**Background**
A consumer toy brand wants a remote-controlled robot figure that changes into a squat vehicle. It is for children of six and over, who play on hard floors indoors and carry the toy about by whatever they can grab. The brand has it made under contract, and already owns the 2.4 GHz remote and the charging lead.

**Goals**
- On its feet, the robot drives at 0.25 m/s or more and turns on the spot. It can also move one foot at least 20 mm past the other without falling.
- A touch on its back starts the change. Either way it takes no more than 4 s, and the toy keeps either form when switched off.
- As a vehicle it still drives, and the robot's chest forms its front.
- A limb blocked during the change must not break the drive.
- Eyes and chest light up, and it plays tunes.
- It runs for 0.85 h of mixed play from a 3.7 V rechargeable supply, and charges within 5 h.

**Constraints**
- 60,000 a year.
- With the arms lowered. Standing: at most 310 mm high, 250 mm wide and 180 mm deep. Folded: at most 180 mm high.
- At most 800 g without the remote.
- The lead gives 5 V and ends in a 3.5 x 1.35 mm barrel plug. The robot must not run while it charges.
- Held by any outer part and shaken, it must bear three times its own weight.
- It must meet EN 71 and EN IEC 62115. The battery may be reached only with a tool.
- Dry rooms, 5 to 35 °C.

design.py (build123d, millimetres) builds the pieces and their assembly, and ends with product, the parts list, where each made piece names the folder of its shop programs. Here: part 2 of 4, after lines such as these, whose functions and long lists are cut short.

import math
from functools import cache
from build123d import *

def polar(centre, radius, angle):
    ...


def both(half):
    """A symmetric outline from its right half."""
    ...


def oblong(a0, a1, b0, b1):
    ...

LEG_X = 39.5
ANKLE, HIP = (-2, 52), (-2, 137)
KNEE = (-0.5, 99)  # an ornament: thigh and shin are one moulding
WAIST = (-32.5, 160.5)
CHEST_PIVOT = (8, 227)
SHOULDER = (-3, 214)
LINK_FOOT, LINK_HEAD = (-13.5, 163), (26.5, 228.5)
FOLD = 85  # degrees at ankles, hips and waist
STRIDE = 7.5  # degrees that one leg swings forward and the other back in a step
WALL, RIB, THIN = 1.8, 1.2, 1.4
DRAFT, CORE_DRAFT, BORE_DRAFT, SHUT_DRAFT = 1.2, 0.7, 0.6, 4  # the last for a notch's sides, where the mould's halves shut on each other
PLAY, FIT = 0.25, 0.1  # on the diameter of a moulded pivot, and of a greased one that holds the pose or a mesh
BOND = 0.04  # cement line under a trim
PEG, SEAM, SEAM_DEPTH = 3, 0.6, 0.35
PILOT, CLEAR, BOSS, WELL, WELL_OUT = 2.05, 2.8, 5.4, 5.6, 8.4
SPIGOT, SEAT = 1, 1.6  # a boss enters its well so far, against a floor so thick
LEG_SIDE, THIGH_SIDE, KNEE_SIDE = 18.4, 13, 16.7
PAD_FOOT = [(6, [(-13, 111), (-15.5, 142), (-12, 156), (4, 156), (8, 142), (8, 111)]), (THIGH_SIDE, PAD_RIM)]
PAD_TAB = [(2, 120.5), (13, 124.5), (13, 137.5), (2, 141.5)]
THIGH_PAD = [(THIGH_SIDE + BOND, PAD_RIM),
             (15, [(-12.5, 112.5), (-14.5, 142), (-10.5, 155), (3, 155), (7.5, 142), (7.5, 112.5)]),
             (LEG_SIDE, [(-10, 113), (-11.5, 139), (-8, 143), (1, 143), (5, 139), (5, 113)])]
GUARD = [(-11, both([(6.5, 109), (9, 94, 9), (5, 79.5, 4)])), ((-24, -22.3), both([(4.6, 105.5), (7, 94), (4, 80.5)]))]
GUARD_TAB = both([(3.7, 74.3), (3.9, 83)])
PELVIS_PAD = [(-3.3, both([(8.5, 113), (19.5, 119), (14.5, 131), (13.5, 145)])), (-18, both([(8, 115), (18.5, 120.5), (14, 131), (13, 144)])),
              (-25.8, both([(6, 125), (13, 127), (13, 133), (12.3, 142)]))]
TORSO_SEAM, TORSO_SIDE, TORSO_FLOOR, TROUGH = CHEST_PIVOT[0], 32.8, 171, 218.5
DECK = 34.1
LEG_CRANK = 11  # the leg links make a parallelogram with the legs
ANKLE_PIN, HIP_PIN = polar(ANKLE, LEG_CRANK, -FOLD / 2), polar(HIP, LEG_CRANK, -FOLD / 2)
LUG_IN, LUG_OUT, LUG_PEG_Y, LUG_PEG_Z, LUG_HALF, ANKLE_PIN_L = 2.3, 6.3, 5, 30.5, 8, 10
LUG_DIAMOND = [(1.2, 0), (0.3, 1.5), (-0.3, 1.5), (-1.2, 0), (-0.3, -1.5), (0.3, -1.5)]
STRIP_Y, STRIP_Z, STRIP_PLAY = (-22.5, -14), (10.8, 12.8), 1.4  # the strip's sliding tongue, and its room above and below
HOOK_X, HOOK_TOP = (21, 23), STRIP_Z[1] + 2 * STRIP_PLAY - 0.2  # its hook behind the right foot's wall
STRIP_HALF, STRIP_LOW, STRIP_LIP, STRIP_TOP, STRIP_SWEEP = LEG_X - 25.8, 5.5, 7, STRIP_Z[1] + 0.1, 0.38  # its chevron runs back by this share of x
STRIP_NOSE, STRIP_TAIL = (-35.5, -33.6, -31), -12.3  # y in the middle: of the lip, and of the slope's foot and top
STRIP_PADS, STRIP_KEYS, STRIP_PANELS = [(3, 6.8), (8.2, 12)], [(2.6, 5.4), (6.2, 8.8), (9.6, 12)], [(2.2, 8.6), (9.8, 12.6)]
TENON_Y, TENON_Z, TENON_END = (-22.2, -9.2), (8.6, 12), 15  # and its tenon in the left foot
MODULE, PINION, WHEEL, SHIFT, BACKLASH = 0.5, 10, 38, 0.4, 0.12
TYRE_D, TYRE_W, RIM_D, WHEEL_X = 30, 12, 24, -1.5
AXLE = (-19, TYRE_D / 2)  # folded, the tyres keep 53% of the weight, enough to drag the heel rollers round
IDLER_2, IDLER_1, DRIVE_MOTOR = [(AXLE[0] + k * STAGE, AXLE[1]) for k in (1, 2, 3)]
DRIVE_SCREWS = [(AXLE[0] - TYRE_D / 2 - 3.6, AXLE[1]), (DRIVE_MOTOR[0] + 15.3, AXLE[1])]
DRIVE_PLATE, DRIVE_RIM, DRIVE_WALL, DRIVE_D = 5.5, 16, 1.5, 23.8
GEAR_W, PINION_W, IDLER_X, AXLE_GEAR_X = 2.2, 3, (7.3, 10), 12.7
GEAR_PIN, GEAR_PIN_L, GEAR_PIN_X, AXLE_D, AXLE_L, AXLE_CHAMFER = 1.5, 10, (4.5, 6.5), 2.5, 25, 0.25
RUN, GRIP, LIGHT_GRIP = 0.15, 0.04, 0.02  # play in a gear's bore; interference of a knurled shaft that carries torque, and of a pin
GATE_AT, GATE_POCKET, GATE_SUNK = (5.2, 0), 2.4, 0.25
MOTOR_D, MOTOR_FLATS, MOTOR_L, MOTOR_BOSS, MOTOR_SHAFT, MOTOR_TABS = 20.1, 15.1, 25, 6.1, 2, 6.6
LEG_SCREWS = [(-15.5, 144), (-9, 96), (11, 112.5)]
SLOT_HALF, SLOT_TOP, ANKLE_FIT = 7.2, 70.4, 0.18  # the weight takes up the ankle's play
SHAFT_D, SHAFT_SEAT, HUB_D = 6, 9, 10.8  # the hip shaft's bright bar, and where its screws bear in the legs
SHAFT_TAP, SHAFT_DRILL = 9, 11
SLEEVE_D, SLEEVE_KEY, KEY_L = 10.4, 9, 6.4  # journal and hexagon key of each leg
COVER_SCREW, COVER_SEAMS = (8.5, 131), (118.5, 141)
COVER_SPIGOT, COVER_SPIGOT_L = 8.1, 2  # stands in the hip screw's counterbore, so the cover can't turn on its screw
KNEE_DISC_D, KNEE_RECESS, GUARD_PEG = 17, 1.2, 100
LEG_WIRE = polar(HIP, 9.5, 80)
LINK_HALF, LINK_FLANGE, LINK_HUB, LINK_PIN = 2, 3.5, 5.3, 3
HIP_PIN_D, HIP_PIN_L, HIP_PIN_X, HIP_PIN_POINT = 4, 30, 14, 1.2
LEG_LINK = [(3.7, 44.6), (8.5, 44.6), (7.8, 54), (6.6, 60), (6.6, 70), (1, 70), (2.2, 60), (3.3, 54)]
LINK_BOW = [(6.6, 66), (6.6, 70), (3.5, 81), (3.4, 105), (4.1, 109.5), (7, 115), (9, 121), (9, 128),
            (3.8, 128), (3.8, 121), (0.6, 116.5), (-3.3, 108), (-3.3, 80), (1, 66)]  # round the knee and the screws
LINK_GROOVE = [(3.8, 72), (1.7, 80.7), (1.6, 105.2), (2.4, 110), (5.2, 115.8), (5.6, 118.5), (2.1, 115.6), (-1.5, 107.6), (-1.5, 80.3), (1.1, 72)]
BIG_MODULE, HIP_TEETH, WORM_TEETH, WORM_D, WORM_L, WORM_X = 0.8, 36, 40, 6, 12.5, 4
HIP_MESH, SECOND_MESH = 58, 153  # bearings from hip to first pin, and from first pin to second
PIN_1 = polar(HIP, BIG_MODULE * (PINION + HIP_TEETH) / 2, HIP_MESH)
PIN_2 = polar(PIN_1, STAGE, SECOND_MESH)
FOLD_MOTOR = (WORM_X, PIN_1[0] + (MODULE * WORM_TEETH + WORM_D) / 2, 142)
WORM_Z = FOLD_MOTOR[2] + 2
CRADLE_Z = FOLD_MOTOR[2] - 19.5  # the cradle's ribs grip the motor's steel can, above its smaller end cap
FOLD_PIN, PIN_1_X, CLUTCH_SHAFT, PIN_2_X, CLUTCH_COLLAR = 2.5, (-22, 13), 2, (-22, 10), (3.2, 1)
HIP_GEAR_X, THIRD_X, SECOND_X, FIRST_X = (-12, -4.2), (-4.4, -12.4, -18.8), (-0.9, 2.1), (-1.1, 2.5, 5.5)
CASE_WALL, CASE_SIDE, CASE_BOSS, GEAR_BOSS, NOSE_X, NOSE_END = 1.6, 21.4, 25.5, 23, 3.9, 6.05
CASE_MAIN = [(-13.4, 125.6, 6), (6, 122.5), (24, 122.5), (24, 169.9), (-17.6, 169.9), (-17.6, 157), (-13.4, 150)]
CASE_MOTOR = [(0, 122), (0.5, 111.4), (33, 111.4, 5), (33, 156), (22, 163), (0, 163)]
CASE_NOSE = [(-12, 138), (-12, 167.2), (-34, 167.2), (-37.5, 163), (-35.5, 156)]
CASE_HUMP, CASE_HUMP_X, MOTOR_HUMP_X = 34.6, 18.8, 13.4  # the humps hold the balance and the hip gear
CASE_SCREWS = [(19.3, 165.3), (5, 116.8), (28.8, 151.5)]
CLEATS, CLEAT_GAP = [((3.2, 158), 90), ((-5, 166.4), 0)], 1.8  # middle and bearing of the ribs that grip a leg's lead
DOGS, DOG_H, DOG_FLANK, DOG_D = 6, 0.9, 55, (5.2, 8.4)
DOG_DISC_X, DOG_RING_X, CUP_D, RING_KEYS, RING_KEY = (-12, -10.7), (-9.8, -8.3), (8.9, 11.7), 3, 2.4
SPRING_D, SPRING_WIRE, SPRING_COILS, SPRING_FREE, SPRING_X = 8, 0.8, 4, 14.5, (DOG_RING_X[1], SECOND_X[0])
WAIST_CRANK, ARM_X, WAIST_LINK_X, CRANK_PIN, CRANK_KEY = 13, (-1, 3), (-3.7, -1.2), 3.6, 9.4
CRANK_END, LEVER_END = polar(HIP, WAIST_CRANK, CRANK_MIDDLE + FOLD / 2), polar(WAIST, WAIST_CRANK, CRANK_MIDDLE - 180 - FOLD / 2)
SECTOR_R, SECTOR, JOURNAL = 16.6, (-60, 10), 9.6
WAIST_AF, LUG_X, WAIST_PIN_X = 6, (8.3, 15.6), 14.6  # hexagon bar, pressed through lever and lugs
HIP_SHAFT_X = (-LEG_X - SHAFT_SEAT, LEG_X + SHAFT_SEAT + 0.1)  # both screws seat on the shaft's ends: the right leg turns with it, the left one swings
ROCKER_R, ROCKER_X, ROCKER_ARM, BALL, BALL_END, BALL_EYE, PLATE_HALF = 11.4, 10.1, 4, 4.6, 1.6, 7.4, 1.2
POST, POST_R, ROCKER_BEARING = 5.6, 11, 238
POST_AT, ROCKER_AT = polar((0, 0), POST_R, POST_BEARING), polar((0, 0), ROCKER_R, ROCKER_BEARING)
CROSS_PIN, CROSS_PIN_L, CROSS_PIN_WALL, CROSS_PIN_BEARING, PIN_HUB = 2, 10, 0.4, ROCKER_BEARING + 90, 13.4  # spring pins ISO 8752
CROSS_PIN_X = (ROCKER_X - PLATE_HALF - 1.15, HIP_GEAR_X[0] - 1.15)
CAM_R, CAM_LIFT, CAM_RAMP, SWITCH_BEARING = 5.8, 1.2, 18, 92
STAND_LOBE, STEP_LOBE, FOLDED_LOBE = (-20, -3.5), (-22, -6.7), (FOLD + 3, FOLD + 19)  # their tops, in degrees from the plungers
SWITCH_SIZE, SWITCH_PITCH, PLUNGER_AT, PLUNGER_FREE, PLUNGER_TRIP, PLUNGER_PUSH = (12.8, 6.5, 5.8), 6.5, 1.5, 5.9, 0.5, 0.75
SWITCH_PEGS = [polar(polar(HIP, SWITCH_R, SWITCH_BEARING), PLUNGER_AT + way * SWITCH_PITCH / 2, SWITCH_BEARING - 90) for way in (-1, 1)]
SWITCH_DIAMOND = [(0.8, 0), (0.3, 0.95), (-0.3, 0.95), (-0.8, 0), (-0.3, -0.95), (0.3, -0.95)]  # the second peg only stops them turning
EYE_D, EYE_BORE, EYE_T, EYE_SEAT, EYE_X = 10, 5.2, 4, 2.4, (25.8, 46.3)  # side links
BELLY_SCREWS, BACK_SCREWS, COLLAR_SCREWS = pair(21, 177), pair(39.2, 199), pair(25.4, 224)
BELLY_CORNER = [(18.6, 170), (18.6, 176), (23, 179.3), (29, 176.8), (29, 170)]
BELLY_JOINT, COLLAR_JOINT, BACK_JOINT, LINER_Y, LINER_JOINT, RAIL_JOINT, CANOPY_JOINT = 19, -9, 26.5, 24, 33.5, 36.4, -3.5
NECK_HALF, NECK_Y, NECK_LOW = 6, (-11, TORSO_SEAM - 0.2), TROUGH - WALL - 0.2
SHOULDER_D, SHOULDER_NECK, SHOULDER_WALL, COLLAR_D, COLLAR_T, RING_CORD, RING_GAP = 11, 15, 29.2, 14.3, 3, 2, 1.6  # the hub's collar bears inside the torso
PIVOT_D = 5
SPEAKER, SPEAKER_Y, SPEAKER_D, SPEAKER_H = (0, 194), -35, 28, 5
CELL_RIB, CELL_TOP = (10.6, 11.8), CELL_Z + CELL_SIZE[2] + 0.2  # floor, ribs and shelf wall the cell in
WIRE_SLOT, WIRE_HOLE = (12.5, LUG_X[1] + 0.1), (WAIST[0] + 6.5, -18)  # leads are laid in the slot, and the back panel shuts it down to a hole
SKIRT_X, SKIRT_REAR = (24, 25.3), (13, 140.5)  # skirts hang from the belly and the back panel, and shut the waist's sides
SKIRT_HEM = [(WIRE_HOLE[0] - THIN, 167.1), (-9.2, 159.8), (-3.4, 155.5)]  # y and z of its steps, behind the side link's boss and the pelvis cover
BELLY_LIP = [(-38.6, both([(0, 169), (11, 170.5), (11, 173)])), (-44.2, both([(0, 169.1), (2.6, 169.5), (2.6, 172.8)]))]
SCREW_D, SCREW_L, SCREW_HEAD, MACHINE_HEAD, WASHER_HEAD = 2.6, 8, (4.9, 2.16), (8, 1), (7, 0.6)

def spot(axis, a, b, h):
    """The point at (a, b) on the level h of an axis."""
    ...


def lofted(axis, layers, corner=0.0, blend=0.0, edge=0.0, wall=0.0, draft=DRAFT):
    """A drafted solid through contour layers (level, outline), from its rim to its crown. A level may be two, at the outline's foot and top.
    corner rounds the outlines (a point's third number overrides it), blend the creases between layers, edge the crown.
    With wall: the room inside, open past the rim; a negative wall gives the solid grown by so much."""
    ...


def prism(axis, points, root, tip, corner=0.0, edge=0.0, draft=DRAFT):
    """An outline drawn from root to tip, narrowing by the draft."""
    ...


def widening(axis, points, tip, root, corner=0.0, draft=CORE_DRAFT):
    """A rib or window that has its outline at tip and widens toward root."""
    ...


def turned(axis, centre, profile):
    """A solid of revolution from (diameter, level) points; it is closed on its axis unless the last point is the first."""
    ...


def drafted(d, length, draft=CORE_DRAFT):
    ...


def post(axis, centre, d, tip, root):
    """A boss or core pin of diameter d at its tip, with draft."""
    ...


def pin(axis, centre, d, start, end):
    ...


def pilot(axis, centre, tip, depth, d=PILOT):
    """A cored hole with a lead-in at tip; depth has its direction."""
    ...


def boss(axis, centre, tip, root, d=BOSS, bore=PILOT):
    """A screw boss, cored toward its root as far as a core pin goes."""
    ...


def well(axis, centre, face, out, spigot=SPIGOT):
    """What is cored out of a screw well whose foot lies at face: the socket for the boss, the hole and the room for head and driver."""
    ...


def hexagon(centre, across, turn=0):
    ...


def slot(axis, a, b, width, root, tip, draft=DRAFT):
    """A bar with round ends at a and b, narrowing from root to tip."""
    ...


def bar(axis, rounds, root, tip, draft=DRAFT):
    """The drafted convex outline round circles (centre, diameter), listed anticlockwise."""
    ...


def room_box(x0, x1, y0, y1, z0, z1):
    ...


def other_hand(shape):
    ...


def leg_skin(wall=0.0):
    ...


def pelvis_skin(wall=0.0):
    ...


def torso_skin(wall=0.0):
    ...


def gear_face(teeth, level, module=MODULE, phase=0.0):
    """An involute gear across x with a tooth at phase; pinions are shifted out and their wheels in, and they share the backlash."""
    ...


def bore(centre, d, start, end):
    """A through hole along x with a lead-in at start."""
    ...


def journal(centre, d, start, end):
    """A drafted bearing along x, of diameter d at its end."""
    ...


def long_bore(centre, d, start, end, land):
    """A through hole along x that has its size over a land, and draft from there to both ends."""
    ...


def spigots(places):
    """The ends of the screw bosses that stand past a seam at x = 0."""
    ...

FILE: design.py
def make_ankle_lug():
    """One of the two plates that shut in the leg link's pin; origin on that pin. Its round peg places it, and its diamond peg stops it turning."""
    pegs, top = LUG_PEG_Z - ANKLE_PIN[1], DECK + 0.5 - ANKLE_PIN[1]
    outline = both([(LUG_HALF, pegs - 2.5), (LUG_HALF, top), (4.2, top + 2.5), (4, 4, 4)])
    with BuildPart() as lug:
        add(prism("x", outline, LUG_IN, LUG_OUT, 1))
        add(turned("x", (-LUG_PEG_Y, pegs), [(PEG + 0.06, LUG_OUT - 1), (PEG - 0.02, LUG_OUT + 3), (PEG - 0.6, LUG_OUT + 3.3)]))
        add(prism("x", [(LUG_PEG_Y + y, pegs + z) for y, z in LUG_DIAMOND], LUG_OUT - 1, LUG_OUT + 3, draft=BORE_DRAFT))
        add(bore((0, 0), LINK_PIN - GRIP, LUG_IN, ANKLE_PIN_L / 2 - 0.15), mode=Mode.SUBTRACT)
    return lug.part


def make_foot_strip():
    """Lets the feet step, but keeps them level with each other, so that the folded robot can't lean on its balance. Its hook stops them being pulled apart."""
    half, low, top, (lip, foot, brow) = STRIP_HALF, STRIP_LOW, STRIP_TOP, STRIP_NOSE
    plan = lambda nose, ends, less=0.0: both([(0, nose), (half - less, nose + ends), (half - less, STRIP_TAIL + 4.6 - less), (0, STRIP_TAIL - less)])
    slope = lambda back=0.0: [(low, plan(foot - 1.4 + back, 8, 0.1)), (top, plan(brow + back, STRIP_SWEEP * half, 0.3))]
    swept = lambda x0, x1, front, rear: [(x, y + STRIP_SWEEP * abs(x)) for x, y in oblong(x0, x1, front, rear)]
    spine = lambda nose, wide: both([(wide - 0.8, nose), (wide, nose + 1.6), (wide, STRIP_TAIL - 0.8)])
    with BuildPart() as strip:
        add([prism("z", plan(lip, 8), low, STRIP_LIP, 0.5, 0.4), lofted("z", slope(), 0.4)])
        add([widening("z", swept(side * x0, side * x1, lip - 2, brow + 2), STRIP_LIP + 0.9, top + 1, draft=3) - lofted("z", slope(1)) for side in (-1, 1) for x0, x1 in STRIP_PANELS], mode=Mode.SUBTRACT)
        add(lofted("z", [(STRIP_LIP - 0.5, spine(foot - 1.2, 1.6)), (top + 0.9, spine(brow - 0.5, 1.4))], 0.4, 0, 0.5))
        for spans, rows in ((STRIP_PADS, (brow + 1.6, -19)), (STRIP_KEYS, (-17.4, STRIP_TAIL - 1.8))):
            add([prism("z", swept(side * x0, side * x1, *rows), top - 0.5, top + 0.7, 0.8, 0.4) for side in (-1, 1) for x0, x1 in spans])
        add(lofted("z", slope(), wall=2), mode=Mode.SUBTRACT)
        for side, (front, rear), levels, end in ((-1, STRIP_Y, STRIP_Z, LEG_X - HOOK_X[0]), (1, TENON_Y, TENON_Z, LEG_X - TENON_END)):
            add(widening("z", oblong(side * (half - 0.5), side * (half + 1), front - 0.05, rear + 0.05), levels[0], 4), mode=Mode.SUBTRACT)
            add(prism("z", oblong(side * (half - 1.2), side * end, front, rear), *levels))
        add(prism("z", oblong(HOOK_X[0] - LEG_X + 0.1, HOOK_X[1] - LEG_X, STRIP_Y[0] + 0.1, STRIP_Y[1] - 0.1), STRIP_Z[1], HOOK_TOP))
    return strip.part


def drive_ears(root, tip):
    return slot("x", *DRIVE_SCREWS, 7, root, tip)


def can(centre, more, root, tip):
    """The motor's can along x, grown by more, with draft toward root."""
    flats = oblong(centre[0] - 15, centre[0] + 15, centre[1] - MOTOR_FLATS / 2 - more, centre[1] + MOTOR_FLATS / 2 + more)
    return post("x", centre, MOTOR_D + 2 * more, tip, root) & widening("x", flats, tip, root)


def make_drive_case():
    floor = DRIVE_PLATE + DRIVE_WALL
    with BuildPart() as case:
        add(slot("x", AXLE, DRIVE_MOTOR, DRIVE_D + 0.2, DRIVE_RIM, DRIVE_PLATE))
        add(drive_ears(DRIVE_RIM, DRIVE_RIM - RIB))
        add(can(DRIVE_MOTOR, 1.2, DRIVE_PLATE + 0.5, -3))
        add(slot("x", AXLE, DRIVE_MOTOR, DRIVE_D - 2.6, DRIVE_RIM + 1, floor), mode=Mode.SUBTRACT)
        add(can(DRIVE_MOTOR, 0.02, -4, DRIVE_PLATE), mode=Mode.SUBTRACT)
        add([post("x", at, 3.5, x - 0.15, floor - 0.5) for at, x in zip((IDLER_1, IDLER_2), IDLER_X)])
        add(post("x", IDLER_1, 3.5, GEAR_PIN_X[0] - 1, DRIVE_PLATE + 0.5))
        add(post("x", (AXLE[0] - 4, AXLE[1]), 2.6, AXLE_GEAR_X - 0.15, floor - 0.5))  # stops the axle gear endwise
        add([bore(at, GEAR_PIN - LIGHT_GRIP, x - 0.15, foot + 0.2) for at, x, foot in zip((IDLER_1, IDLER_2), IDLER_X, GEAR_PIN_X)], mode=Mode.SUBTRACT)
        add([bore(AXLE, AXLE_D + RUN, floor, DRIVE_PLATE), bore(DRIVE_MOTOR, MOTOR_BOSS + 0.1, DRIVE_PLATE, floor)], mode=Mode.SUBTRACT)
        add([pin("x", at, CLEAR, DRIVE_RIM - 2, DRIVE_RIM + 1) for at in DRIVE_SCREWS], mode=Mode.SUBTRACT)
    return case.part


def make_drive_lid():
    top, ends = DRIVE_RIM + DRIVE_WALL, [x + GEAR_W + PINION_W + 0.15 for x in IDLER_X]
    with BuildPart() as lid:
        add([slot("x", AXLE, DRIVE_MOTOR, DRIVE_D + 0.2, DRIVE_RIM, top), drive_ears(DRIVE_RIM, top)])
        add([post("x", at, 4, x, DRIVE_RIM + 0.5) for at, x in zip((IDLER_1, IDLER_2), ends)])
        add([bore(at, GEAR_PIN + 0.1, x, foot + GEAR_PIN_L - 0.1) for at, x, foot in zip((IDLER_1, IDLER_2), ends, GEAR_PIN_X)], mode=Mode.SUBTRACT)
        add(bore(AXLE, AXLE_D + RUN, DRIVE_RIM, top), mode=Mode.SUBTRACT)
        add([pin("x", at, CLEAR, DRIVE_RIM - 1, top + 1) for at in DRIVE_SCREWS], mode=Mode.SUBTRACT)
    return lid.part


def make_motor_pinion():
    with BuildPart() as pinion:
        extrude(gear_face(PINION, 0), 5, dir=(1, 0, 0))
        add(bore((0, 0), MOTOR_SHAFT - GRIP, 0, 5), mode=Mode.SUBTRACT)
    return pinion.part


def gate_pocket(face, inward):
    """Keeps the gate's vestige below a face that runs past the case."""
    return turned("x", GATE_AT, [(GATE_POCKET + 0.4, face - inward * 0.1), (GATE_POCKET, face + inward * GATE_SUNK)])


def make_idler_gear():
    with BuildPart() as gear:
        extrude(gear_face(WHEEL, 0, phase=180 / WHEEL), GEAR_W, dir=(1, 0, 0))
        extrude(gear_face(PINION, GEAR_W), PINION_W, dir=(1, 0, 0))
        add([bore((0, 0), GEAR_PIN + RUN, 0, GEAR_W + PINION_W), gate_pocket(0, 1)], mode=Mode.SUBTRACT)
    return gear.part


def make_axle_gear():
    with BuildPart() as gear:
        extrude(gear_face(WHEEL, 0, phase=180 / WHEEL), PINION_W, dir=(1, 0, 0))
        add([bore((0, 0), AXLE_D - GRIP, 0, PINION_W), gate_pocket(PINION_W, -1)], mode=Mode.SUBTRACT)
    return gear.part


def make_axle():
    """Along z; knurled under the wheel and under the gear."""
    with BuildPart() as axle:
        Cylinder(AXLE_D / 2, AXLE_L, align=(Align.CENTER, Align.CENTER, Align.MIN))
        chamfer(axle.edges().filter_by(GeomType.CIRCLE), AXLE_CHAMFER)
    return axle.part


def make_wheel():
    half = TYRE_W / 2
    with BuildPart() as wheel:
        add(turned("x", (0, 0), [(5.6, half + 0.8), (5.7, half), (RIM_D + 3, half), (RIM_D + 2.9, half - 1.2), (RIM_D, half - 1.2), (RIM_D - 0.25, -half + 0.5), (RIM_D - 1, -half),
                                 (RIM_D - 3.4, -half), (RIM_D - 3.7, half - WALL), (6, half - WALL), (5.7, -half)]))
        add(bore((0, 0), AXLE_D - GRIP, half + 0.8, -half), mode=Mode.SUBTRACT)
    return wheel.part


def make_tyre():
    low, top = -TYRE_W / 2, TYRE_W / 2 - 1.2
    with BuildPart() as tyre:
        add(turned("x", (0, 0), [(RIM_D - 0.4, top), (TYRE_D - 1.7, top), (TYRE_D - 0.2, top - 1), (TYRE_D, (top + low) / 2), (TYRE_D - 0.2, low + 1), (TYRE_D - 1.7, low), (RIM_D - 0.65, low), (RIM_D - 0.4, top)]))
    return tyre.part


@cache
def leg_shell():
    """What both halves of a leg share, on the +x side of its seam."""
    with BuildPart() as shell:
        add(leg_skin())
        add(post("x", KNEE, KNEE_DISC_D + 0.1, KNEE_SIDE - KNEE_RECESS, 20), mode=Mode.SUBTRACT)
    with BuildPart() as room:
        add([*leg_skin(WALL), prism("x", [(-11.5, 80), (8, 80), (6.8, 92), (-10, 92)], -1.1, 10.5)])
        add([post("x", HIP, HUB_D, -2, 20), post("x", ANKLE, 12, 13, 20), pin("x", KNEE, 26, KNEE_SIDE - KNEE_RECESS - THIN, 20)], mode=Mode.SUBTRACT)
        add(widening("x", oblong(-3, 20, 120, 120 + RIB), LINK_FLANGE + 0.3, 20), mode=Mode.SUBTRACT)
    ways = [widening("x", oblong(ANKLE[0] - 0.8, 16, 35, SLOT_TOP - 0.2), SLOT_HALF, -1, draft=SHUT_DRAFT), post("x", ANKLE, WELL_OUT + ANKLE_FIT, 0, 20),
            prism("x", oblong(-21, -13.5, GUARD_PEG - 1.6, GUARD_PEG + 1.6), -1, PEG / 2 + BOND)]
    return shell.part, room.part, ways


def make_leg_outer():
    skin, room, ways = leg_shell()
    with BuildPart() as leg:
        add([skin, lofted("x", PAD_FOOT, 2), widening("x", PAD_TAB, THIGH_SIDE, 8, 6)])
        with BuildPart(mode=Mode.SUBTRACT):
            add(room)
            add([boss("x", at, -SPIGOT, 20) for at in LEG_SCREWS] + [post("x", COVER_SCREW, BOSS, LINK_HUB + 0.4, 20)], mode=Mode.SUBTRACT)
        add(ways, mode=Mode.SUBTRACT)
        add(spigots(LEG_SCREWS))
        add([post("x", HIP, SHAFT_D + FIT, SHAFT_SEAT + 0.5, -1), post("x", HIP, MACHINE_HEAD[0] + 0.3, SHAFT_SEAT, 15)], mode=Mode.SUBTRACT)
        add([pilot("x", COVER_SCREW, THIGH_SIDE, LINK_HUB - THIGH_SIDE), pin("x", KNEE, PEG + 0.1, 12, 18)], mode=Mode.SUBTRACT)
    return leg.part


def make_leg_inner():
    """As it lies in the right leg. Its socket takes the key of bush or sleeve, and the hip pin reaches the leg link through the curved slot."""
    skin, room, ways = leg_shell()
    floor, first, last = THIGH_SIDE - KEY_L - 0.2, -FOLD / 2 - STRIDE - 14, FOLD / 2 + 15
    angles = [first + (last - first) * k / 5 for k in range(6)]
    arc = [(*polar(HIP, LEG_CRANK + way * HIP_PIN_D / 2 + more, a), 9 if 0 < k < 5 else 1.2) for way, more in ((1, 0.7), (-1, -0.3)) for k, a in enumerate(angles[::way])]
    with BuildPart() as leg:
        add(skin)
        with BuildPart(mode=Mode.SUBTRACT):
            add(room)
            add([post("x", at, WELL_OUT, -2, 20) for at in LEG_SCREWS] + [post("x", HIP, 13, floor - WALL, 20)], mode=Mode.SUBTRACT)
        add(ways, mode=Mode.SUBTRACT)
        add([well("x", at, 0, 22) for at in LEG_SCREWS], mode=Mode.SUBTRACT)
        add([widening("x", hexagon(HIP, SLEEVE_KEY + 0.02), floor, 15, draft=BORE_DRAFT), post("x", HIP, SHAFT_D + FIT, floor + 0.5, -1)], mode=Mode.SUBTRACT)
        add([prism("x", arc, 15, 4), post("x", LEG_WIRE, 3.4, 6, 15)], mode=Mode.SUBTRACT)
    return leg.part


def make_leg_outer_right():
    return mirror(make_leg_outer(), Plane.YZ)


def make_leg_inner_left():
    return mirror(make_leg_inner(), Plane.YZ)


def make_hip_cover():
    pad = lambda wall=0.0: lofted("x", THIGH_PAD, 2, 2, 1, wall)
    seat, tip, crown = THIGH_SIDE + SEAT, THIGH_SIDE - COVER_SPIGOT_L, LEG_SIDE - THIN
    spigot = turned("x", HIP, [(COVER_SPIGOT - 1, tip), (COVER_SPIGOT, tip + 0.5), (drafted(COVER_SPIGOT, crown - tip), crown + 0.2)])
    with BuildPart() as cover:
        add([pad(), prism("x", PAD_TAB, THIGH_SIDE + BOND, 16.6, 6, 0.6)])
        with BuildPart(mode=Mode.SUBTRACT):
            add(pad(THIN))
            add(post("x", COVER_SCREW, WELL_OUT, 5, 20), mode=Mode.SUBTRACT)
        add(spigot - post("x", HIP, COVER_SPIGOT - 2 * RIB, crown + 1, tip - 1))
        add(turned("x", COVER_SCREW, [(CLEAR, 10), (CLEAR, seat), (WELL, seat), (WELL + 0.2, 20)]), mode=Mode.SUBTRACT)
        add([widening("x", oblong(-20, rear, z - SEAM / 2, z + SEAM / 2), THIGH_SIDE + 1, 20, draft=DRAFT) - pad(SEAM_DEPTH) for z, rear in zip(COVER_SEAMS, (10, 1))], mode=Mode.SUBTRACT)
    return cover.part


def make_hip_cover_right():
    return mirror(make_hip_cover(), Plane.YZ)

def make_knee_guard():
    leg = leg_skin(-BOND)
    with BuildPart() as guard:
        add([lofted("y", GUARD, 1, 0, 0.6), prism("y", GUARD_TAB, -14, -20.6, 1, 0.5)])
        add(lofted("y", GUARD, 1, 0, 0.6, THIN), mode=Mode.SUBTRACT)
        add(lofted("y", [(-26, oblong(-SEAM, SEAM, 79, 107)), (tuple(y + SEAM_DEPTH for y in GUARD[1][0]), oblong(-SEAM / 2, SEAM / 2, 79.5, 106.5))]), mode=Mode.SUBTRACT)
        for half in (leg, [other_hand(body) for body in leg]):
            add([body & room_box(0, 12 * math.copysign(1, body.center().X), -30, 0, 70, 115) for body in half], mode=Mode.SUBTRACT)
        add(post("y", (0, GUARD_PEG), PEG - 0.1, -14.5, -22))
    return guard.part


def make_knee_disc():
    floor = KNEE_SIDE - KNEE_RECESS + BOND
    with BuildPart() as disc:
        add(turned("x", (0, 0), [(PEG - 0.5, floor - 2), (PEG, floor - 1.7), (PEG, floor), (KNEE_DISC_D, floor), (KNEE_DISC_D - 0.2, floor + 2),
                                 (KNEE_DISC_D - 2.2, floor + 2), (KNEE_DISC_D - 3.4, floor + 1.1)]))
    return disc.part


def make_leg_link():
    """Keeps the sole flat; its broad web darkens the slot in the shin. In the loose leg it lies forward against the knee screw's well,
    where the funnel of its upper eye catches the hip pin's point."""
    with BuildPart() as link:
        add([prism("x", LEG_LINK, 0, LINK_HALF), prism("x", LINK_BOW, 0, LINK_FLANGE), post("x", ANKLE_PIN, 6.8, LINK_HALF + 0.1, 0), post("x", HIP_PIN, 8, LINK_HUB, 0)])
        add(prism("x", oblong(4.4, 6.1, 52, 69), 0, SLOT_HALF - 0.7))
        add(prism("x", LINK_GROOVE, LINK_FLANGE + 0.1, RIB), mode=Mode.SUBTRACT)
        add([pin("x", ANKLE_PIN, LINK_PIN + FIT, -1, 3), turned("x", HIP_PIN, [(HIP_PIN_D + FIT, 0), (HIP_PIN_D + FIT, LINK_HUB - 2), (7, LINK_HUB + 0.1)])], mode=Mode.SUBTRACT)
        mirror(about=Plane.YZ)
    return link.part


def case_skin(wall=0.0):
    hump, crown, bevel = CASE_HUMP - 2 * wall, CASE_HUMP_X - wall, 0.4 if wall else 1.8
    return [lofted("x", [(0, CASE_MAIN), (CASE_SIDE, CASE_MAIN)], 2.5, 0, 0, wall), lofted("x", [(0, CASE_MOTOR), (MOTOR_HUMP_X, CASE_MOTOR)], 3, 0, 0, wall),
            turned("x", HIP, [(hump, -1 if wall else 0), (hump - 0.4, crown - bevel), (hump - 0.4 - 2 * bevel, crown)])]


@cache
def case_shell():
    """What both halves of the fold gearbox share, on the +x side of its seam."""
    plate = CASE_SIDE - CASE_WALL
    jaws = [(polar(at, way * (CLEAT_GAP + RIB) / 2, bearing + 90), bearing) for at, bearing in CLEATS for way in (-1, 1)]
    tight, mouth = HIP_PIN_D - GRIP, CASE_BOSS + 0.25
    seat = [(tight + 0.9, mouth + 0.45), (HIP_PIN_D, mouth), (tight, mouth - 2), (tight, HIP_PIN_X + 2.7), (tight - 0.055, HIP_PIN_X), (2.4, HIP_PIN_X), (2.3, HIP_PIN_X - 2)]
    with BuildPart() as shell:
        add(case_skin())
        add([prism("x", CASE_NOSE, 0, NOSE_END, 2), post("x", WAIST, JOURNAL + 3.2, NOSE_END, 0)])
        add([post("x", HIP, SLEEVE_D + 3.6, CASE_BOSS, plate), post("x", HIP_PIN, HIP_PIN_D + 4, CASE_BOSS + 0.5, plate)])
        add([slot("x", HIP_PIN, end, 2, plate, CASE_BOSS - 0.3) for end in (HIP, (22, HIP_PIN[1]), (HIP_PIN[0], 124.2))])  # ribs take the hip pin's bending
        add([slot("x", polar(at, -1, bearing), polar(at, 1, bearing), RIB, plate + 1, GEAR_BOSS) for at, bearing in jaws])
        add(turned("x", LINK_FOOT, [(7.3, plate), (7.1, EYE_X[0] - 0.1), (EYE_BORE, EYE_X[0] - 0.1), (EYE_BORE - 0.05, EYE_X[0] + EYE_SEAT + 0.2)]))
    with BuildPart() as room:
        add(case_skin(CASE_WALL))
        add(post("x", HIP_PIN, HIP_PIN_D + 3.3, HIP_PIN_X - 1, 22), mode=Mode.SUBTRACT)
    ways = [prism("x", oblong(-42, -7, 119, 167.6), -1, NOSE_X), post("x", WAIST, 2 * SECTOR_R + 0.6, NOSE_X - 0.1, -1),
            journal(HIP, SLEEVE_D + FIT, plate, CASE_BOSS), journal(WAIST, JOURNAL + FIT, NOSE_X, NOSE_END), pilot("x", LINK_FOOT, EYE_X[0] + EYE_SEAT + 0.2, -9.5),
            turned("x", HIP_PIN, seat),
            widening("x", oblong(-20, -13, 167.2, 172), 10.5, CASE_SIDE + 1, draft=3)]
    return shell.part, room.part, ways


def pin_boss(at, tip, end, d):
    """Seats a gear pin in a bore of diameter d, on a shoulder at end."""
    return post("x", at, 5.2, tip, 22) - turned("x", at, [(d + 0.9, tip - 0.2), (d, tip + 0.25), (d, end), (1.7, end), (1.5, 23)])


def make_gearbox_left():
    """Takes the motor in its cradle, both switches on their pegs, and the screws' bosses."""
    skin, room, ways = case_shell()
    (x, y, z), plate = FOLD_MOTOR, CASE_SIDE - CASE_WALL
    notch = [(y - MOTOR_BOSS / 2 - 0.05, z - 1), (y + MOTOR_BOSS / 2 + 0.05, z - 1), (y + MOTOR_BOSS / 2 + 0.05, z + 3), (y - MOTOR_BOSS / 2 - 0.05, z + 3)]
    thrust_pad = [polar(PIN_2, r, SECOND_MESH + angle) for r, angle in ((1.9, -38), (2.55, -27), (2.55, 0), (2.55, 27), (1.9, 38))]  # reaches past the worm wheel to the second gear
    top, low, half, stack = CASE_SCREWS[0], CASE_SCREWS[1], BOSS / 2 - 0.1, plate - 2 * SWITCH_SIZE[2]
    with BuildPart() as case:
        add(skin)
        with BuildPart(mode=Mode.SUBTRACT):
            add(room)
            add([boss("x", at, -SPIGOT, 22) for at in CASE_SCREWS], mode=Mode.SUBTRACT)
            add([pin_boss(PIN_1, FIRST_X[2] + 0.2, PIN_1_X[1], FOLD_PIN - LIGHT_GRIP), pin_boss(PIN_2, FIRST_X[2] + 0.2, PIN_2_X[1] + 0.4, CLUTCH_SHAFT + FIT)], mode=Mode.SUBTRACT)
            add(prism("x", thrust_pad, FIRST_X[2] + 0.3, SECOND_X[1] + 0.2, draft=CORE_DRAFT), mode=Mode.SUBTRACT)
            for web in ([(top[0] + a, top[1] + b) for a, b in ((-half, 1.3), (-half, 7), (7, 7), (7, -half), (1.3, -half), (1.3, 1.3))], oblong(-2, low[0] - 1.3, low[1] - half, low[1] + half)):
                add(widening("x", web, 0.5, 22, draft=BORE_DRAFT), mode=Mode.SUBTRACT)
            add(widening("x", oblong(15, 34, z + 0.25, z + 0.25 + RIB), 0.5, 22) - widening("x", notch, x + MOTOR_BOSS / 2 + 0.05, -1), mode=Mode.SUBTRACT)
            add(widening("x", oblong(y - 0.6, y + 0.6, 110, z - MOTOR_L - 1.65), 0.5, 14), mode=Mode.SUBTRACT)
            add([widening("x", oblong(y + way * (MOTOR_D / 2 + 0.05), y + way * 13, CRADLE_Z, CRADLE_Z + RIB), 0.5, 14) for way in (-1, 1)], mode=Mode.SUBTRACT)
            add(widening("x", oblong(y - 6, y + 6, CRADLE_Z, CRADLE_Z + RIB), x + MOTOR_FLATS / 2 + 0.02, 14), mode=Mode.SUBTRACT)
        add(ways, mode=Mode.SUBTRACT)
        add([*spigots(CASE_SCREWS), turned("x", SWITCH_PEGS[0], [(1.4, stack + 1), (1.78, stack + 1.4), (2, plate + 0.5)])])
        add(prism("x", [polar(polar(SWITCH_PEGS[1], a, SWITCH_BEARING - 90), b, SWITCH_BEARING) for a, b in SWITCH_DIAMOND], plate + 0.5, stack + 1.4, draft=BORE_DRAFT))
    return case.part


def make_gearbox_right():
    skin, room, ways = case_shell()
    (x, y, z), plate, face = FOLD_MOTOR, CASE_SIDE - CASE_WALL, 0.2 - THIRD_X[2]
    seats = [(PIN_1, FOLD_PIN + FIT / 2, PIN_1_X[0]), (PIN_2, CLUTCH_SHAFT + FIT, PIN_2_X[0])]
    with BuildPart() as case:
        add([skin, *(post("x", at, d + 2.4, GEAR_BOSS, plate) for at, d, _ in seats)])
        with BuildPart(mode=Mode.SUBTRACT):
            add(room)
            add([post("x", at, WELL_OUT, -2, 22) for at in CASE_SCREWS] + [post("x", at, d + 2.4, face, 22) for at, d, _ in seats], mode=Mode.SUBTRACT)
            add([widening("x", oblong(y - 2, 34, level, level + RIB), MOTOR_FLATS / 2 - x + 0.02, 22) for level in (CRADLE_Z, z - 1.4)], mode=Mode.SUBTRACT)
        add(ways + [well("x", at, 0, 24) for at in CASE_SCREWS] + [bore(at, d, face, -end - 0.1) for at, d, end in seats], mode=Mode.SUBTRACT)
    return other_hand(case.part)


def pelvis_cover_blank():
    wall = 1.6
    with BuildPart() as cover:
        add(pelvis_skin())
        add(lofted("y", PELVIS_PAD, 3, 8))
        add(pelvis_skin(wall), mode=Mode.SUBTRACT)
        add([prism("y", oblong(-30, 30, 164.2, 175), 0, -18.2), prism("y", oblong(-6.3, 6.3, 165.5, 175), 0, -30), prism("y", oblong(ARM_X[0] - 1, NOSE_X + 0.8, 166, 175), 0, -34)], mode=Mode.SUBTRACT)
        add(room_box(-30, 30, -4.2, 5, 100, 180), mode=Mode.SUBTRACT)
        for side in (-1, 1):
            sides = lambda z, half: oblong(side * 20, side * 28, z - half, z + half)
            add([widening("y", sides(HIP[1], 7.2), HIP[0] - 7.3, 0), widening("y", sides(LINK_FOOT[1], 3.7), LINK_FOOT[0] - 3.8, 0)], mode=Mode.SUBTRACT)
    return cover.part


def waist_pin_way(side):
    return pin("x", WAIST, WAIST_AF / math.cos(math.pi / 6) + PLAY, side * 5.5, side * 45)


def make_pelvis_cover():
    with BuildPart() as cover:
        add(pelvis_cover_blank())
        add([waist_pin_way(side) for side in (-1, 1)], mode=Mode.SUBTRACT)
    return cover.part


def make_worm():
    """Single start, right hand, along z from its foot; it locks the fold when the motor is off."""
    lead, flank = math.pi * MODULE, math.tan(math.radians(20))
    first = (PIN_1[1] - WORM_Z) % lead - 2 * lead
    half = lambda r: lead / 4 - 0.06 + (r - WORM_D / 2) * flank
    low, high = WORM_D / 2 - (1.25 - SHIFT) * MODULE, WORM_D / 2 + MODULE + 0.1
    section = Face(Wire.make_polygon([(0, -r, first + way * half(r)) for r, way in ((low, -1), (high, -1), (high, 1), (low, 1))]))
    turn = Solid.sweep(section, Wire([Edge.make_helix(lead, lead, WORM_D / 2, (0, 0, first)).rotate(Axis.Z, -90)]), is_frenet=True)
    with BuildPart() as worm:
        add(pin("z", (0, 0), WORM_D + 2 * MODULE, 0, WORM_L))
        for k in range(round(WORM_L / lead) + 3):
            add(Pos(0, 0, k * lead) * turn, mode=Mode.SUBTRACT)
        add(worm_bore(), mode=Mode.SUBTRACT)
    return worm.part


def worm_bore():
    return turned("z", (0, 0), [(MOTOR_SHAFT + 0.6, -20), (MOTOR_SHAFT + 0.6, 0), (MOTOR_SHAFT - GRIP, 0.3), (MOTOR_SHAFT - GRIP, 7.5)])


def cored_wheel(teeth, phase, back, face):
    """A wheel of the small module, cored from its face to a web."""
    way = math.copysign(1, face - back)
    web, top = back + way * 1.8, face + way * 0.1
    with BuildPart() as wheel:
        extrude(gear_face(teeth, back, phase=phase), face - back, dir=(1, 0, 0))
        add(turned("x", (0, 0), [(5.6, top), (5.8, web), (14.6, web), (14.8, top), (5.6, top)]), mode=Mode.SUBTRACT)
    return wheel.part


def make_worm_wheel():
    start, back, face = FIRST_X
    with BuildPart() as gear:
        add(cored_wheel(WORM_TEETH, 0, back, face))
        extrude(gear_face(PINION, start, phase=SECOND_MESH), back - start, dir=(1, 0, 0))
        add(pin("x", (0, 0), FOLD_PIN + FIT, start - 1, face + 1), mode=Mode.SUBTRACT)
    return gear.part


def ring_keys(width, reach):
    """The outlines of the dog ring's keys, or of their slots in the cup."""
    return [[polar(polar((0, 0), r, 360 * k / RING_KEYS), way * width / 2, 360 * k / RING_KEYS + 90) for r, way in ((3.8, -1), (reach, -1), (reach, 1), (3.8, 1))] for k in range(RING_KEYS)]


def make_second_gear():
    """Turns on the clutch shaft only when the clutch slips. Its cup holds the spring and keys the dog ring."""
    (back, face), (inner, outer), rim, lifted = SECOND_X, CUP_D, DOG_RING_X[0], DOG_RING_X[1] + DOG_H + 0.3
    with BuildPart() as gear:
        add(cored_wheel(WHEEL, SECOND_MESH + 180 + 180 / WHEEL, back, face))
        add([turned("x", (0, 0), [(inner, back), (inner + 0.2, rim), (outer - 0.2, rim), (outer, back), (inner, back)]), post("x", (0, 0), 4.6, lifted, back)])
        add([prism("x", outline, rim - 0.1, lifted, draft=BORE_DRAFT) for outline in ring_keys(RING_KEY + 0.2, outer)], mode=Mode.SUBTRACT)
        add([pin("x", (0, 0), CLUTCH_SHAFT + FIT, rim, face), pin("x", (0, 0), CLUTCH_COLLAR[0] + 0.2, face - CLUTCH_COLLAR[1], face + 1)], mode=Mode.SUBTRACT)
    return gear.part


def dogs(root, way, phase):
    """The clutch's face teeth. They bear on their flanks, which lean DOG_FLANK from the axis, and their tips stand clear."""
    def tooth(height, angle):
        narrow = (height - DOG_H / 2) * math.tan(math.radians(DOG_FLANK))
        side = lambda r, hand: spot("x", *polar(polar((0, 0), r, angle + hand * 90 / DOGS), narrow, angle + hand * (90 / DOGS - 90)), root + way * height)
        inner, outer = DOG_D[0] / 2 - height * 0.25, DOG_D[1] / 2 - height * 0.5
        return Wire.make_polygon([side(inner, -1), side(outer, -1), side(outer, 1), side(inner, 1)])

    return [Solid.make_loft([tooth(height, phase + 360 * k / DOGS) for height in (0, DOG_H - 0.1)], ruled=True) for k in range(DOGS)]


def make_dog_ring():
    face, back = DOG_RING_X
    with BuildPart() as ring:
        add([post("x", (0, 0), CUP_D[0] - 0.2, back, face), *(prism("x", outline, face, back, draft=BORE_DRAFT) for outline in ring_keys(RING_KEY, CUP_D[1] / 2 - 0.2))])
        add(dogs(face, -1, 0))
        add(pin("x", (0, 0), CLUTCH_SHAFT + PLAY, face - 1, back + 1), mode=Mode.SUBTRACT)
    return ring.part


def make_clutch_pinion():
    """Pressed on the clutch shaft's knurl, which shuts in gear, spring and ring."""
    start, (back, face) = THIRD_X[2], DOG_DISC_X
    with BuildPart() as pinion:
        extrude(gear_face(PINION, start, phase=SECOND_MESH + 180), back - start, dir=(1, 0, 0))
        add([post("x", (0, 0), CUP_D[0] - 0.2, face, back), *dogs(face, 1, 180 / DOGS)])
        add(bore((0, 0), CLUTCH_SHAFT - LIGHT_GRIP, face, start), mode=Mode.SUBTRACT)
    return pinion.part


def clutch_shaft_profile():
    """Diameter and level along the clutch shaft, from its right end."""
    (d, thick), length, top = CLUTCH_COLLAR, PIN_2_X[1] - PIN_2_X[0], SECOND_X[1] - PIN_2_X[0]
    return [(CLUTCH_SHAFT - 0.5, 0), (CLUTCH_SHAFT, 0.25), (CLUTCH_SHAFT, top - thick), (d, top - thick), (d, top - 0.1), (CLUTCH_SHAFT, top - 0.1),
            (CLUTCH_SHAFT, length - 0.25), (CLUTCH_SHAFT - 0.5, length)]


def make_clutch_shaft():
    """Along z; knurled under the pinion."""
    with BuildPart() as shaft:
        add(turned("z", (0, 0), clutch_shaft_profile()))
    return shaft.part


def make_third_gear():
    """Its hub reaches to the worm wheel, on the same pin."""
    (start, back, face), end = THIRD_X, FIRST_X[0] - 0.2
    with BuildPart() as gear:
        add([cored_wheel(WHEEL, SECOND_MESH + 180 / WHEEL, back, face), post("x", (0, 0), 5, end, start)])
        extrude(gear_face(PINION, back, BIG_MODULE, HIP_MESH + 180), start - back, dir=(1, 0, 0))
        add(long_bore((0, 0), FOLD_PIN + FIT, end, face, (start - 3.5, face + 4.5)), mode=Mode.SUBTRACT)
    return gear.part


def make_hip_gear():
    """Pressed on the crank's hexagon; it keeps the waist link on the crank's pin."""
    start, end = HIP_GEAR_X
    with BuildPart() as gear:
        extrude(gear_face(HIP_TEETH, start, BIG_MODULE, HIP_MESH + 180 / HIP_TEETH), end - start, dir=(1, 0, 0))
        add(turned("x", (0, 0), [(13.8, start - 0.1), (14, end - 2.4), (22, end - 2.4), (22.2, start - 0.1), (13.8, start - 0.1)]), mode=Mode.SUBTRACT)
        add(widening("x", hexagon((0, 0), CRANK_KEY - GRIP), start - 0.1, end + 0.1, draft=BORE_DRAFT), mode=Mode.SUBTRACT)
    return gear.part


def crank_pin(at):
    tip = 0.1 - NOSE_X
    return turned("x", at, [(CRANK_PIN - 0.6, tip), (CRANK_PIN, tip + 0.3), (CRANK_PIN, ARM_X[0] + 0.5)])


def make_hip_crank():
    """Runs on the hip shaft: the hip gear's hexagon, the crank for the waist and the post for the balance plate."""
    end, (start, shoulder), tip = (CRANK_END[0] - HIP[0], CRANK_END[1] - HIP[1]), HIP_GEAR_X, ROCKER_X + ROCKER_ARM + 1
    with BuildPart() as crank:
        add([bar("x", [((0, 0), 12.6), (end, 6.6), (POST_AT, POST + 1.6)], *ARM_X), crank_pin(end), post("x", (0, 0), 12.3, shoulder, ARM_X[0])])
        add([widening("x", hexagon((0, 0), CRANK_KEY), start, shoulder, draft=BORE_DRAFT), turned("x", POST_AT, [(POST + 0.1, ARM_X[1] - 0.5), (POST - 0.15, tip - 0.3), (POST - 0.7, tip)])])
        add([long_bore((0, 0), SHAFT_D + FIT, ARM_X[1], start, (-3.5, -9)), post("x", POST_AT, 1.8, ARM_X[0] + WALL, tip + 1)], mode=Mode.SUBTRACT)
    return crank.part


def ball_pocket(side):
    """Takes an end ball of the rocker, and keeps it from sliding out."""
    middle = ROCKER_X + side * ROCKER_ARM
    return turned("x", ROCKER_AT, [(BALL + 0.9, middle - side * 1.2), (BALL + 0.2, middle - side * 0.8), (BALL + 0.14, middle + side * (BALL_END + 0.25))])


def pin_slot(x, way):
    """Takes the cross pin at x; it is open toward way."""
    ends = [polar((0, 0), side * (CROSS_PIN_L / 2 + 0.2), CROSS_PIN_BEARING) for side in (-1, 1)]
    outline = [polar(at, side * turn * CROSS_PIN / 2, CROSS_PIN_BEARING + 90) for at, side in zip(ends, (-1, 1)) for turn in (-1, 1)]
    return widening("x", outline, x - way * CROSS_PIN / 2, x + way * CROSS_PIN)


def make_balance_arm():
    """Keyed by a cross pin to the hip shaft, and so to the right leg."""
    back, mouth, face = ARM_X[1] + 0.3, ROCKER_X - ROCKER_ARM + 1.1, ROCKER_X - PLATE_HALF - 0.1
    with BuildPart() as arm:
        add(turned("x", (0, 0), [(8.6, ARM_X[1] + 0.1), (9, back), (PIN_HUB - 0.1, back), (PIN_HUB, mouth), (PIN_HUB - 0.05, face)]))
        add(slot("x", polar((0, 0), 0.5, ROCKER_BEARING), ROCKER_AT, BALL_EYE, mouth, back))
        add([bore((0, 0), SHAFT_D + FIT / 2, ARM_X[1] + 0.1, face), ball_pocket(-1), pin_slot(CROSS_PIN_X[0], 1)], mode=Mode.SUBTRACT)
    return arm.part


def cam_lobe(top, root, tip):
    first, last = top
    rise = [(CAM_R - 0.1, first - CAM_RAMP), *((CAM_R + CAM_LIFT + 0.02, a) for a in (first, (first + last) / 2, last)), (CAM_R - 0.1, last + CAM_RAMP), (CAM_R - 1.5, (first + last) / 2)]
    return prism("x", [polar((0, 0), r, SWITCH_BEARING + a) for r, a in rise], root, tip, draft=BORE_DRAFT)


def make_balance_plate():
    """Runs on the hip shaft, pressed on the crank's post, and carries its torque to the rocker's middle ball; its hub is the standing switch's cam."""
    low, high, end = ROCKER_X - PLATE_HALF, ROCKER_X + PLATE_HALF, ROCKER_X + ROCKER_ARM - 1.3
    with BuildPart() as plate:
        add([bar("x", [((0, 0), BALL_EYE), (ROCKER_AT, BALL_EYE), (POST_AT, POST + 2.8)], low, high), post("x", (0, 0), 2 * CAM_R - 0.1, end, low), cam_lobe(STAND_LOBE, low, end)])
        add([bore((0, 0), SHAFT_D + FIT, low, end), bore(POST_AT, POST - 0.1, low, high), bore(ROCKER_AT, BALL + 0.14, high, low)], mode=Mode.SUBTRACT)
    return plate.part


def make_rocker():
    """Three balls in a row along x."""
    half = ROCKER_ARM + BALL_END
    with BuildPart() as rocker:
        with BuildSketch():
            with GridLocations(ROCKER_ARM, 0, 3, 1):
                Circle(BALL / 2)
            Rectangle(2 * ROCKER_ARM, 3.3)
            Rectangle(2 * half, BALL, align=(Align.CENTER, Align.MIN), mode=Mode.INTERSECT)
        revolve(axis=Axis.X)
    return rocker.part


def leg_journal(back):
    """From the gearbox's inner wall to the key in a leg."""
    shoulder = LEG_X - THIGH_SIDE - 0.03
    return [turned("x", (0, 0), [(SLEEVE_D + 0.1, back), (SLEEVE_D - 0.03, shoulder)]), prism("x", hexagon((0, 0), SLEEVE_KEY + 0.14), shoulder, shoulder + KEY_L, 0.6, 0.3, BORE_DRAFT)]


def make_hip_sleeve():
    """Keyed into the left leg: journal, cam for the step switch, and arm for the rocker."""
    mouth, back, end = ROCKER_X + ROCKER_ARM - 1.1, CASE_SIDE - CASE_WALL - 0.15, LEG_X - THIGH_SIDE + KEY_L
    with BuildPart() as sleeve:
        add([post("x", (0, 0), 2 * CAM_R - 0.15, back, mouth), *leg_journal(back)])
        add([*(cam_lobe(top, mouth, back - 0.3) for top in (STEP_LOBE, FOLDED_LOBE)), slot("x", polar((0, 0), 1, ROCKER_BEARING), ROCKER_AT, BALL_EYE, mouth, mouth + 3.9)])
        add([long_bore((0, 0), SHAFT_D + FIT, mouth, end, (mouth + 1.5, mouth + 7)), ball_pocket(1)], mode=Mode.SUBTRACT)
    return sleeve.part


def make_hip_bush():
    """Keyed into the right leg, and by a cross pin to the hip shaft."""
    face, back, end = 0.1 - HIP_GEAR_X[0], CASE_SIDE - CASE_WALL - 0.15, LEG_X - THIGH_SIDE + KEY_L
    with BuildPart() as bush:
        add([post("x", (0, 0), PIN_HUB, back, face), *leg_journal(back)])
        add([long_bore((0, 0), SHAFT_D + FIT / 2, face, end, (face + 3, face + 8.5)), pin_slot(-CROSS_PIN_X[1], -1)], mode=Mode.SUBTRACT)
    return other_hand(bush.part)


def make_waist_lever():
    end, cheek, (first, last), face = (LEVER_END[0] - WAIST[0], LEVER_END[1] - WAIST[1]), NOSE_X - 0.15, SECTOR, ARM_X[1] + 0.2
    wedge = [(0, 0), *(polar((0, 0), 2 * SECTOR_R, angle) for angle in (first, last))]
    with BuildPart() as lever:
        add(post("x", (0, 0), 2 * SECTOR_R - 0.1, face, ARM_X[0]) & prism("x", wedge, ARM_X[0], face))
        add([crank_pin(end), turned("x", (0, 0), [(JOURNAL - 0.05, -NOSE_END), (JOURNAL, -cheek), (11.4, -cheek), (11.6, ARM_X[0]), (11.4, cheek), (JOURNAL, cheek), (JOURNAL - 0.05, NOSE_END)])])
        add([widening("x", hexagon((0, 0), WAIST_AF - GRIP), 0, side * (NOSE_END + 1), draft=BORE_DRAFT) for side in (-1, 1)], mode=Mode.SUBTRACT)
    return lever.part


def make_waist_link():
    with BuildPart() as link:
        add(slot("x", CRANK_END, LEVER_END, 6.6, *WAIST_LINK_X))
        add([bore(at, CRANK_PIN + FIT, *WAIST_LINK_X[::-1]) for at in (CRANK_END, LEVER_END)], mode=Mode.SUBTRACT)
    return link.part


def tapped_ends(start, end):
    """The M3 holes in both ends of a shaft along x."""
    hole = [(3, 0), (3, SHAFT_TAP), (2.5, SHAFT_TAP), (2.5, SHAFT_DRILL), (0, SHAFT_DRILL + 0.75)]
    return [turned("x", (0, 0), [(d, x + way * depth) for d, depth in hole]) for x, way in ((start, 1), (end, -1))]


def make_hip_shaft():
    start, end = HIP_SHAFT_X
    with BuildPart() as shaft:
        with BuildSketch(Plane.YZ.offset(start)):
            Circle(SHAFT_D / 2)
        extrude(amount=end - start)
        add(tapped_ends(start, end), mode=Mode.SUBTRACT)
        with Locations(*[Plane((x, 0, 0), z_dir=(0, *polar((0, 0), 1, CROSS_PIN_BEARING))) for x in CROSS_PIN_X]):
            Cylinder(CROSS_PIN / 2, 2 * SHAFT_D, mode=Mode.SUBTRACT)
    return shaft.part


def make_waist_shaft():
    with BuildPart() as shaft:
        with BuildSketch(Plane.YZ):
            Polygon(*hexagon((0, 0), WAIST_AF), align=None)
        extrude(amount=WAIST_PIN_X, both=True)
        add(tapped_ends(-WAIST_PIN_X, WAIST_PIN_X), mode=Mode.SUBTRACT)
    return shaft.part


def hip_pin_profile():
    return [(HIP_PIN_D - 0.8, 0), (HIP_PIN_D, 0.4), (HIP_PIN_D, HIP_PIN_L - HIP_PIN_POINT), (HIP_PIN_D / 2, HIP_PIN_L)]


def make_hip_pin():
    """Along z; hardened, knurled where the gearbox grips it, and pointed to find the leg link."""
    with BuildPart() as part:
        add(turned("z", (0, 0), hip_pin_profile()))
    return part.part


def make_clutch_spring():
    with BuildPart() as spring:
        Cylinder(SPRING_D / 2, SPRING_X[1] - SPRING_X[0], align=(Align.CENTER, Align.CENTER, Align.MIN))
        Hole(SPRING_D / 2 - SPRING_WIRE)
    return spring.part


def make_side_link():
    """From the pelvis to the chest's bracket, cranked outward round the torso."""
    low, high = EYE_X
    blade = [(-12, 158.6), (1, 165), (19.3, 181.5), (31, 227.5), (22, 229.5), (11.3, 188), (-4, 173), (-15.5, 167)]
    crank = [(low, 150), (low + EYE_T, 150), (low + EYE_T, 168.3), (high + EYE_T, 183.8), (high + EYE_T, 240), (high, 240), (high, 185.3), (low, 169.8)]
    with BuildPart() as link:
        add([prism("x", blade, low - 1, high + EYE_T + 1, 1.5, draft=CORE_DRAFT), post("x", LINK_FOOT, EYE_D, low + EYE_T + 1, low - 1), post("x", LINK_HEAD, EYE_D, high + EYE_T + 1, high - 1)])
        with BuildSketch(Plane.XZ):
            Polygon(*crank, align=None)
        extrude(amount=40, both=True, mode=Mode.INTERSECT)
        add([turned("x", at, [(EYE_BORE + PLAY + 0.08, x - 1), (EYE_BORE + PLAY, x + EYE_SEAT), (7.3, x + EYE_SEAT), (7.4, x + EYE_T + 1)]) for at, x in zip((LINK_FOOT, LINK_HEAD), EYE_X)], mode=Mode.SUBTRACT)
    return link.part


def make_side_link_right():
    return mirror(make_side_link(), Plane.YZ)


def tube_web(at, root, tip):
    """Ties a boss beside the torso to its side wall."""
    return widening("y", oblong(at[0], math.copysign(TORSO_SIDE - 1, at[0]), at[1] - 0.7, at[1] + 0.7), tip, root)

def torso_blank():
    trough = lambda wall: widening("y", both([(16 + wall * 0.7, TROUGH - wall), (24 + wall, 236)]), TORSO_SEAM + 2, -50, draft=CORE_DRAFT * (1 if not wall else 0.01))
    gap = lambda half, more: oblong(-half - more, half + more, 150, TORSO_FLOOR - 0.3 + more)  # between the waist's lugs
    with BuildPart() as torso:
        add(torso_skin())
        add(trough(0), mode=Mode.SUBTRACT)
        for at in BACK_SCREWS:
            add([post("y", at, BOSS, -4, TORSO_SEAM), tube_web(at, TORSO_SEAM, -4), turned("y", at, [(drafted(BOSS, 12), TORSO_SEAM), (BOSS - 0.2, BACK_JOINT)])])
        for side in (-1, 1):
            lug = lambda low: oblong(side * (LUG_X[0] - 0.6), side * LUG_X[1], low, TORSO_FLOOR + 1.6)
            add(lofted("y", [(WIRE_HOLE[0], lug(154)), (WAIST[0] - 3, lug(154.3)), (WAIST[0] - 6.5, lug(158))], 0.6, 3, draft=CORE_DRAFT))
        with BuildSketch(Plane.YZ):
            Polygon((WAIST[0] + 2, 153), (WIRE_HOLE[0] + 1, 153), (WIRE_HOLE[0] + 1, 158.5), align=None)
        extrude(amount=LUG_X[1] + 1, both=True, mode=Mode.SUBTRACT)
        add([lofted("y", BELLY_LIP), prism("y", oblong(-13.5, 13.5, TORSO_FLOOR - 0.6, TORSO_FLOOR + 1.2), WAIST[0] - 6.3, TORSO_SEAM, draft=BORE_DRAFT)])
        for side in (-1, 1):
            channel = widening("y", oblong(side * LUG_X[0], side * (SKIRT_X[0] - 0.4), 150, TORSO_FLOOR - 0.7), WIRE_HOLE[0], TORSO_SEAM + 1)
            add([prism("y", oblong(side * (LUG_X[1] - 1), side * SKIRT_X[1], z, TORSO_FLOOR + 4.5), TORSO_SEAM, y, draft=CORE_DRAFT) - channel for y, z in SKIRT_HEM])
        add(lofted("y", [(TORSO_SEAM + 1, gap(LUG_X[0], 0.6)), (WAIST[0] - 6.7, gap(LUG_X[0], 0)), (-42.3, gap(2.2, -0.05))], draft=BORE_DRAFT), mode=Mode.SUBTRACT)
        with BuildPart(mode=Mode.SUBTRACT):
            add(torso_skin(WALL))
            add(widening("y", both([(17.3, TROUGH - WALL), (26, 236)]), TORSO_SEAM + 2, -50), mode=Mode.SUBTRACT)
            add([post("y", at, WELL_OUT, TORSO_SEAM + 2, -50) for at in BELLY_SCREWS] + [post("y", at, WELL_OUT + 1.4, COLLAR_JOINT - SPIGOT, -40) for at in COLLAR_SCREWS], mode=Mode.SUBTRACT)
            add([widening("y", [(side * x, z) for x, z in BELLY_CORNER], TORSO_SEAM + 2, -50) for side in (-1, 1)], mode=Mode.SUBTRACT)
            add(turned("y", SPEAKER, [(SPEAKER_D + 0.3, SPEAKER_Y + 3), (SPEAKER_D + 2.7, SPEAKER_Y + 3), (SPEAKER_D + 3.1, -50), (SPEAKER_D - 3, -50), (SPEAKER_D - 2.6, SPEAKER_Y),
                                      (SPEAKER_D + 0.1, SPEAKER_Y), (SPEAKER_D + 0.3, SPEAKER_Y + 3)]), mode=Mode.SUBTRACT)
            add([widening("y", oblong(side * (SHOULDER_WALL + 0.22), side * 34, SHOULDER[1] - 12, SHOULDER[1] + 8.5), TORSO_SEAM + 2, -40, draft=BORE_DRAFT) for side in (-1, 1)], mode=Mode.SUBTRACT)
            add([widening("y", oblong(side * CELL_RIB[0], side * CELL_RIB[1], TORSO_FLOOR, CELL_TOP - 1.7), TORSO_SEAM + 2, -45, draft=BORE_DRAFT) for side in (-1, 1)], mode=Mode.SUBTRACT)
        add([post("y", at, WELL_OUT - 0.6, BELLY_JOINT, TORSO_SEAM - 1) for at in BELLY_SCREWS])
        add([well("y", at, BELLY_JOINT, -50) for at in BELLY_SCREWS] + [well("y", at, COLLAR_JOINT - SPIGOT, -40, 0) for at in COLLAR_SCREWS], mode=Mode.SUBTRACT)
        add([pilot("y", at, BACK_JOINT, -18) for at in BACK_SCREWS] + [post("y", at, 2.6, 7, -5) for at in BACK_SCREWS], mode=Mode.SUBTRACT)
        add([widening("y", oblong(-5.5, 5.5, SPEAKER[1] + k * 3.6 - 0.9, SPEAKER[1] + k * 3.6 + 0.9), -41, -50, 0.8) for k in range(-2, 3)], mode=Mode.SUBTRACT)
        add(widening("y", oblong(-NECK_HALF - 0.1, NECK_HALF + 0.1, TROUGH - 4, TROUGH + 1), NECK_Y[0] - 0.1, TORSO_SEAM + 1), mode=Mode.SUBTRACT)
        for side in (-1, 1):
            add(widening("y", oblong(side * (LUG_X[0] + 2), side * (LUG_X[1] - 2), WAIST[1] + 5, TORSO_FLOOR - 1), WAIST[0] - 4.3, WIRE_HOLE[0] + 0.5), mode=Mode.SUBTRACT)
            add([widening("y", oblong(side * WIRE_SLOT[0], side * WIRE_SLOT[1], 168, 173.9), WIRE_HOLE[0], TORSO_SEAM + 1), shoulder_notch(side, PLAY / 2),
                 pin("x", CHEST_PIVOT, PIVOT_D + PLAY, side * 29, side * 35)], mode=Mode.SUBTRACT)
    return torso.part


def shoulder_notch(side, more):
    """The open bearing of a shoulder; the back panel's tongue closes it."""
    (y, z), r = SHOULDER, SHOULDER_D / 2 + more
    edge = [(side * 27, TORSO_SEAM + 1, z + r + 0.15), (side * 27, y, z + r), (side * 27, y - r, z), (side * 27, y, z - r), (side * 27, TORSO_SEAM + 1, z - r - 0.15)]
    rim = [Edge.make_line(*edge[:2]), Edge.make_three_point_arc(*edge[1:4]), Edge.make_line(*edge[3:]), Edge.make_line(edge[4], edge[0])]
    return Solid.extrude(Face(Wire(rim)), (side * 8, 0, 0))
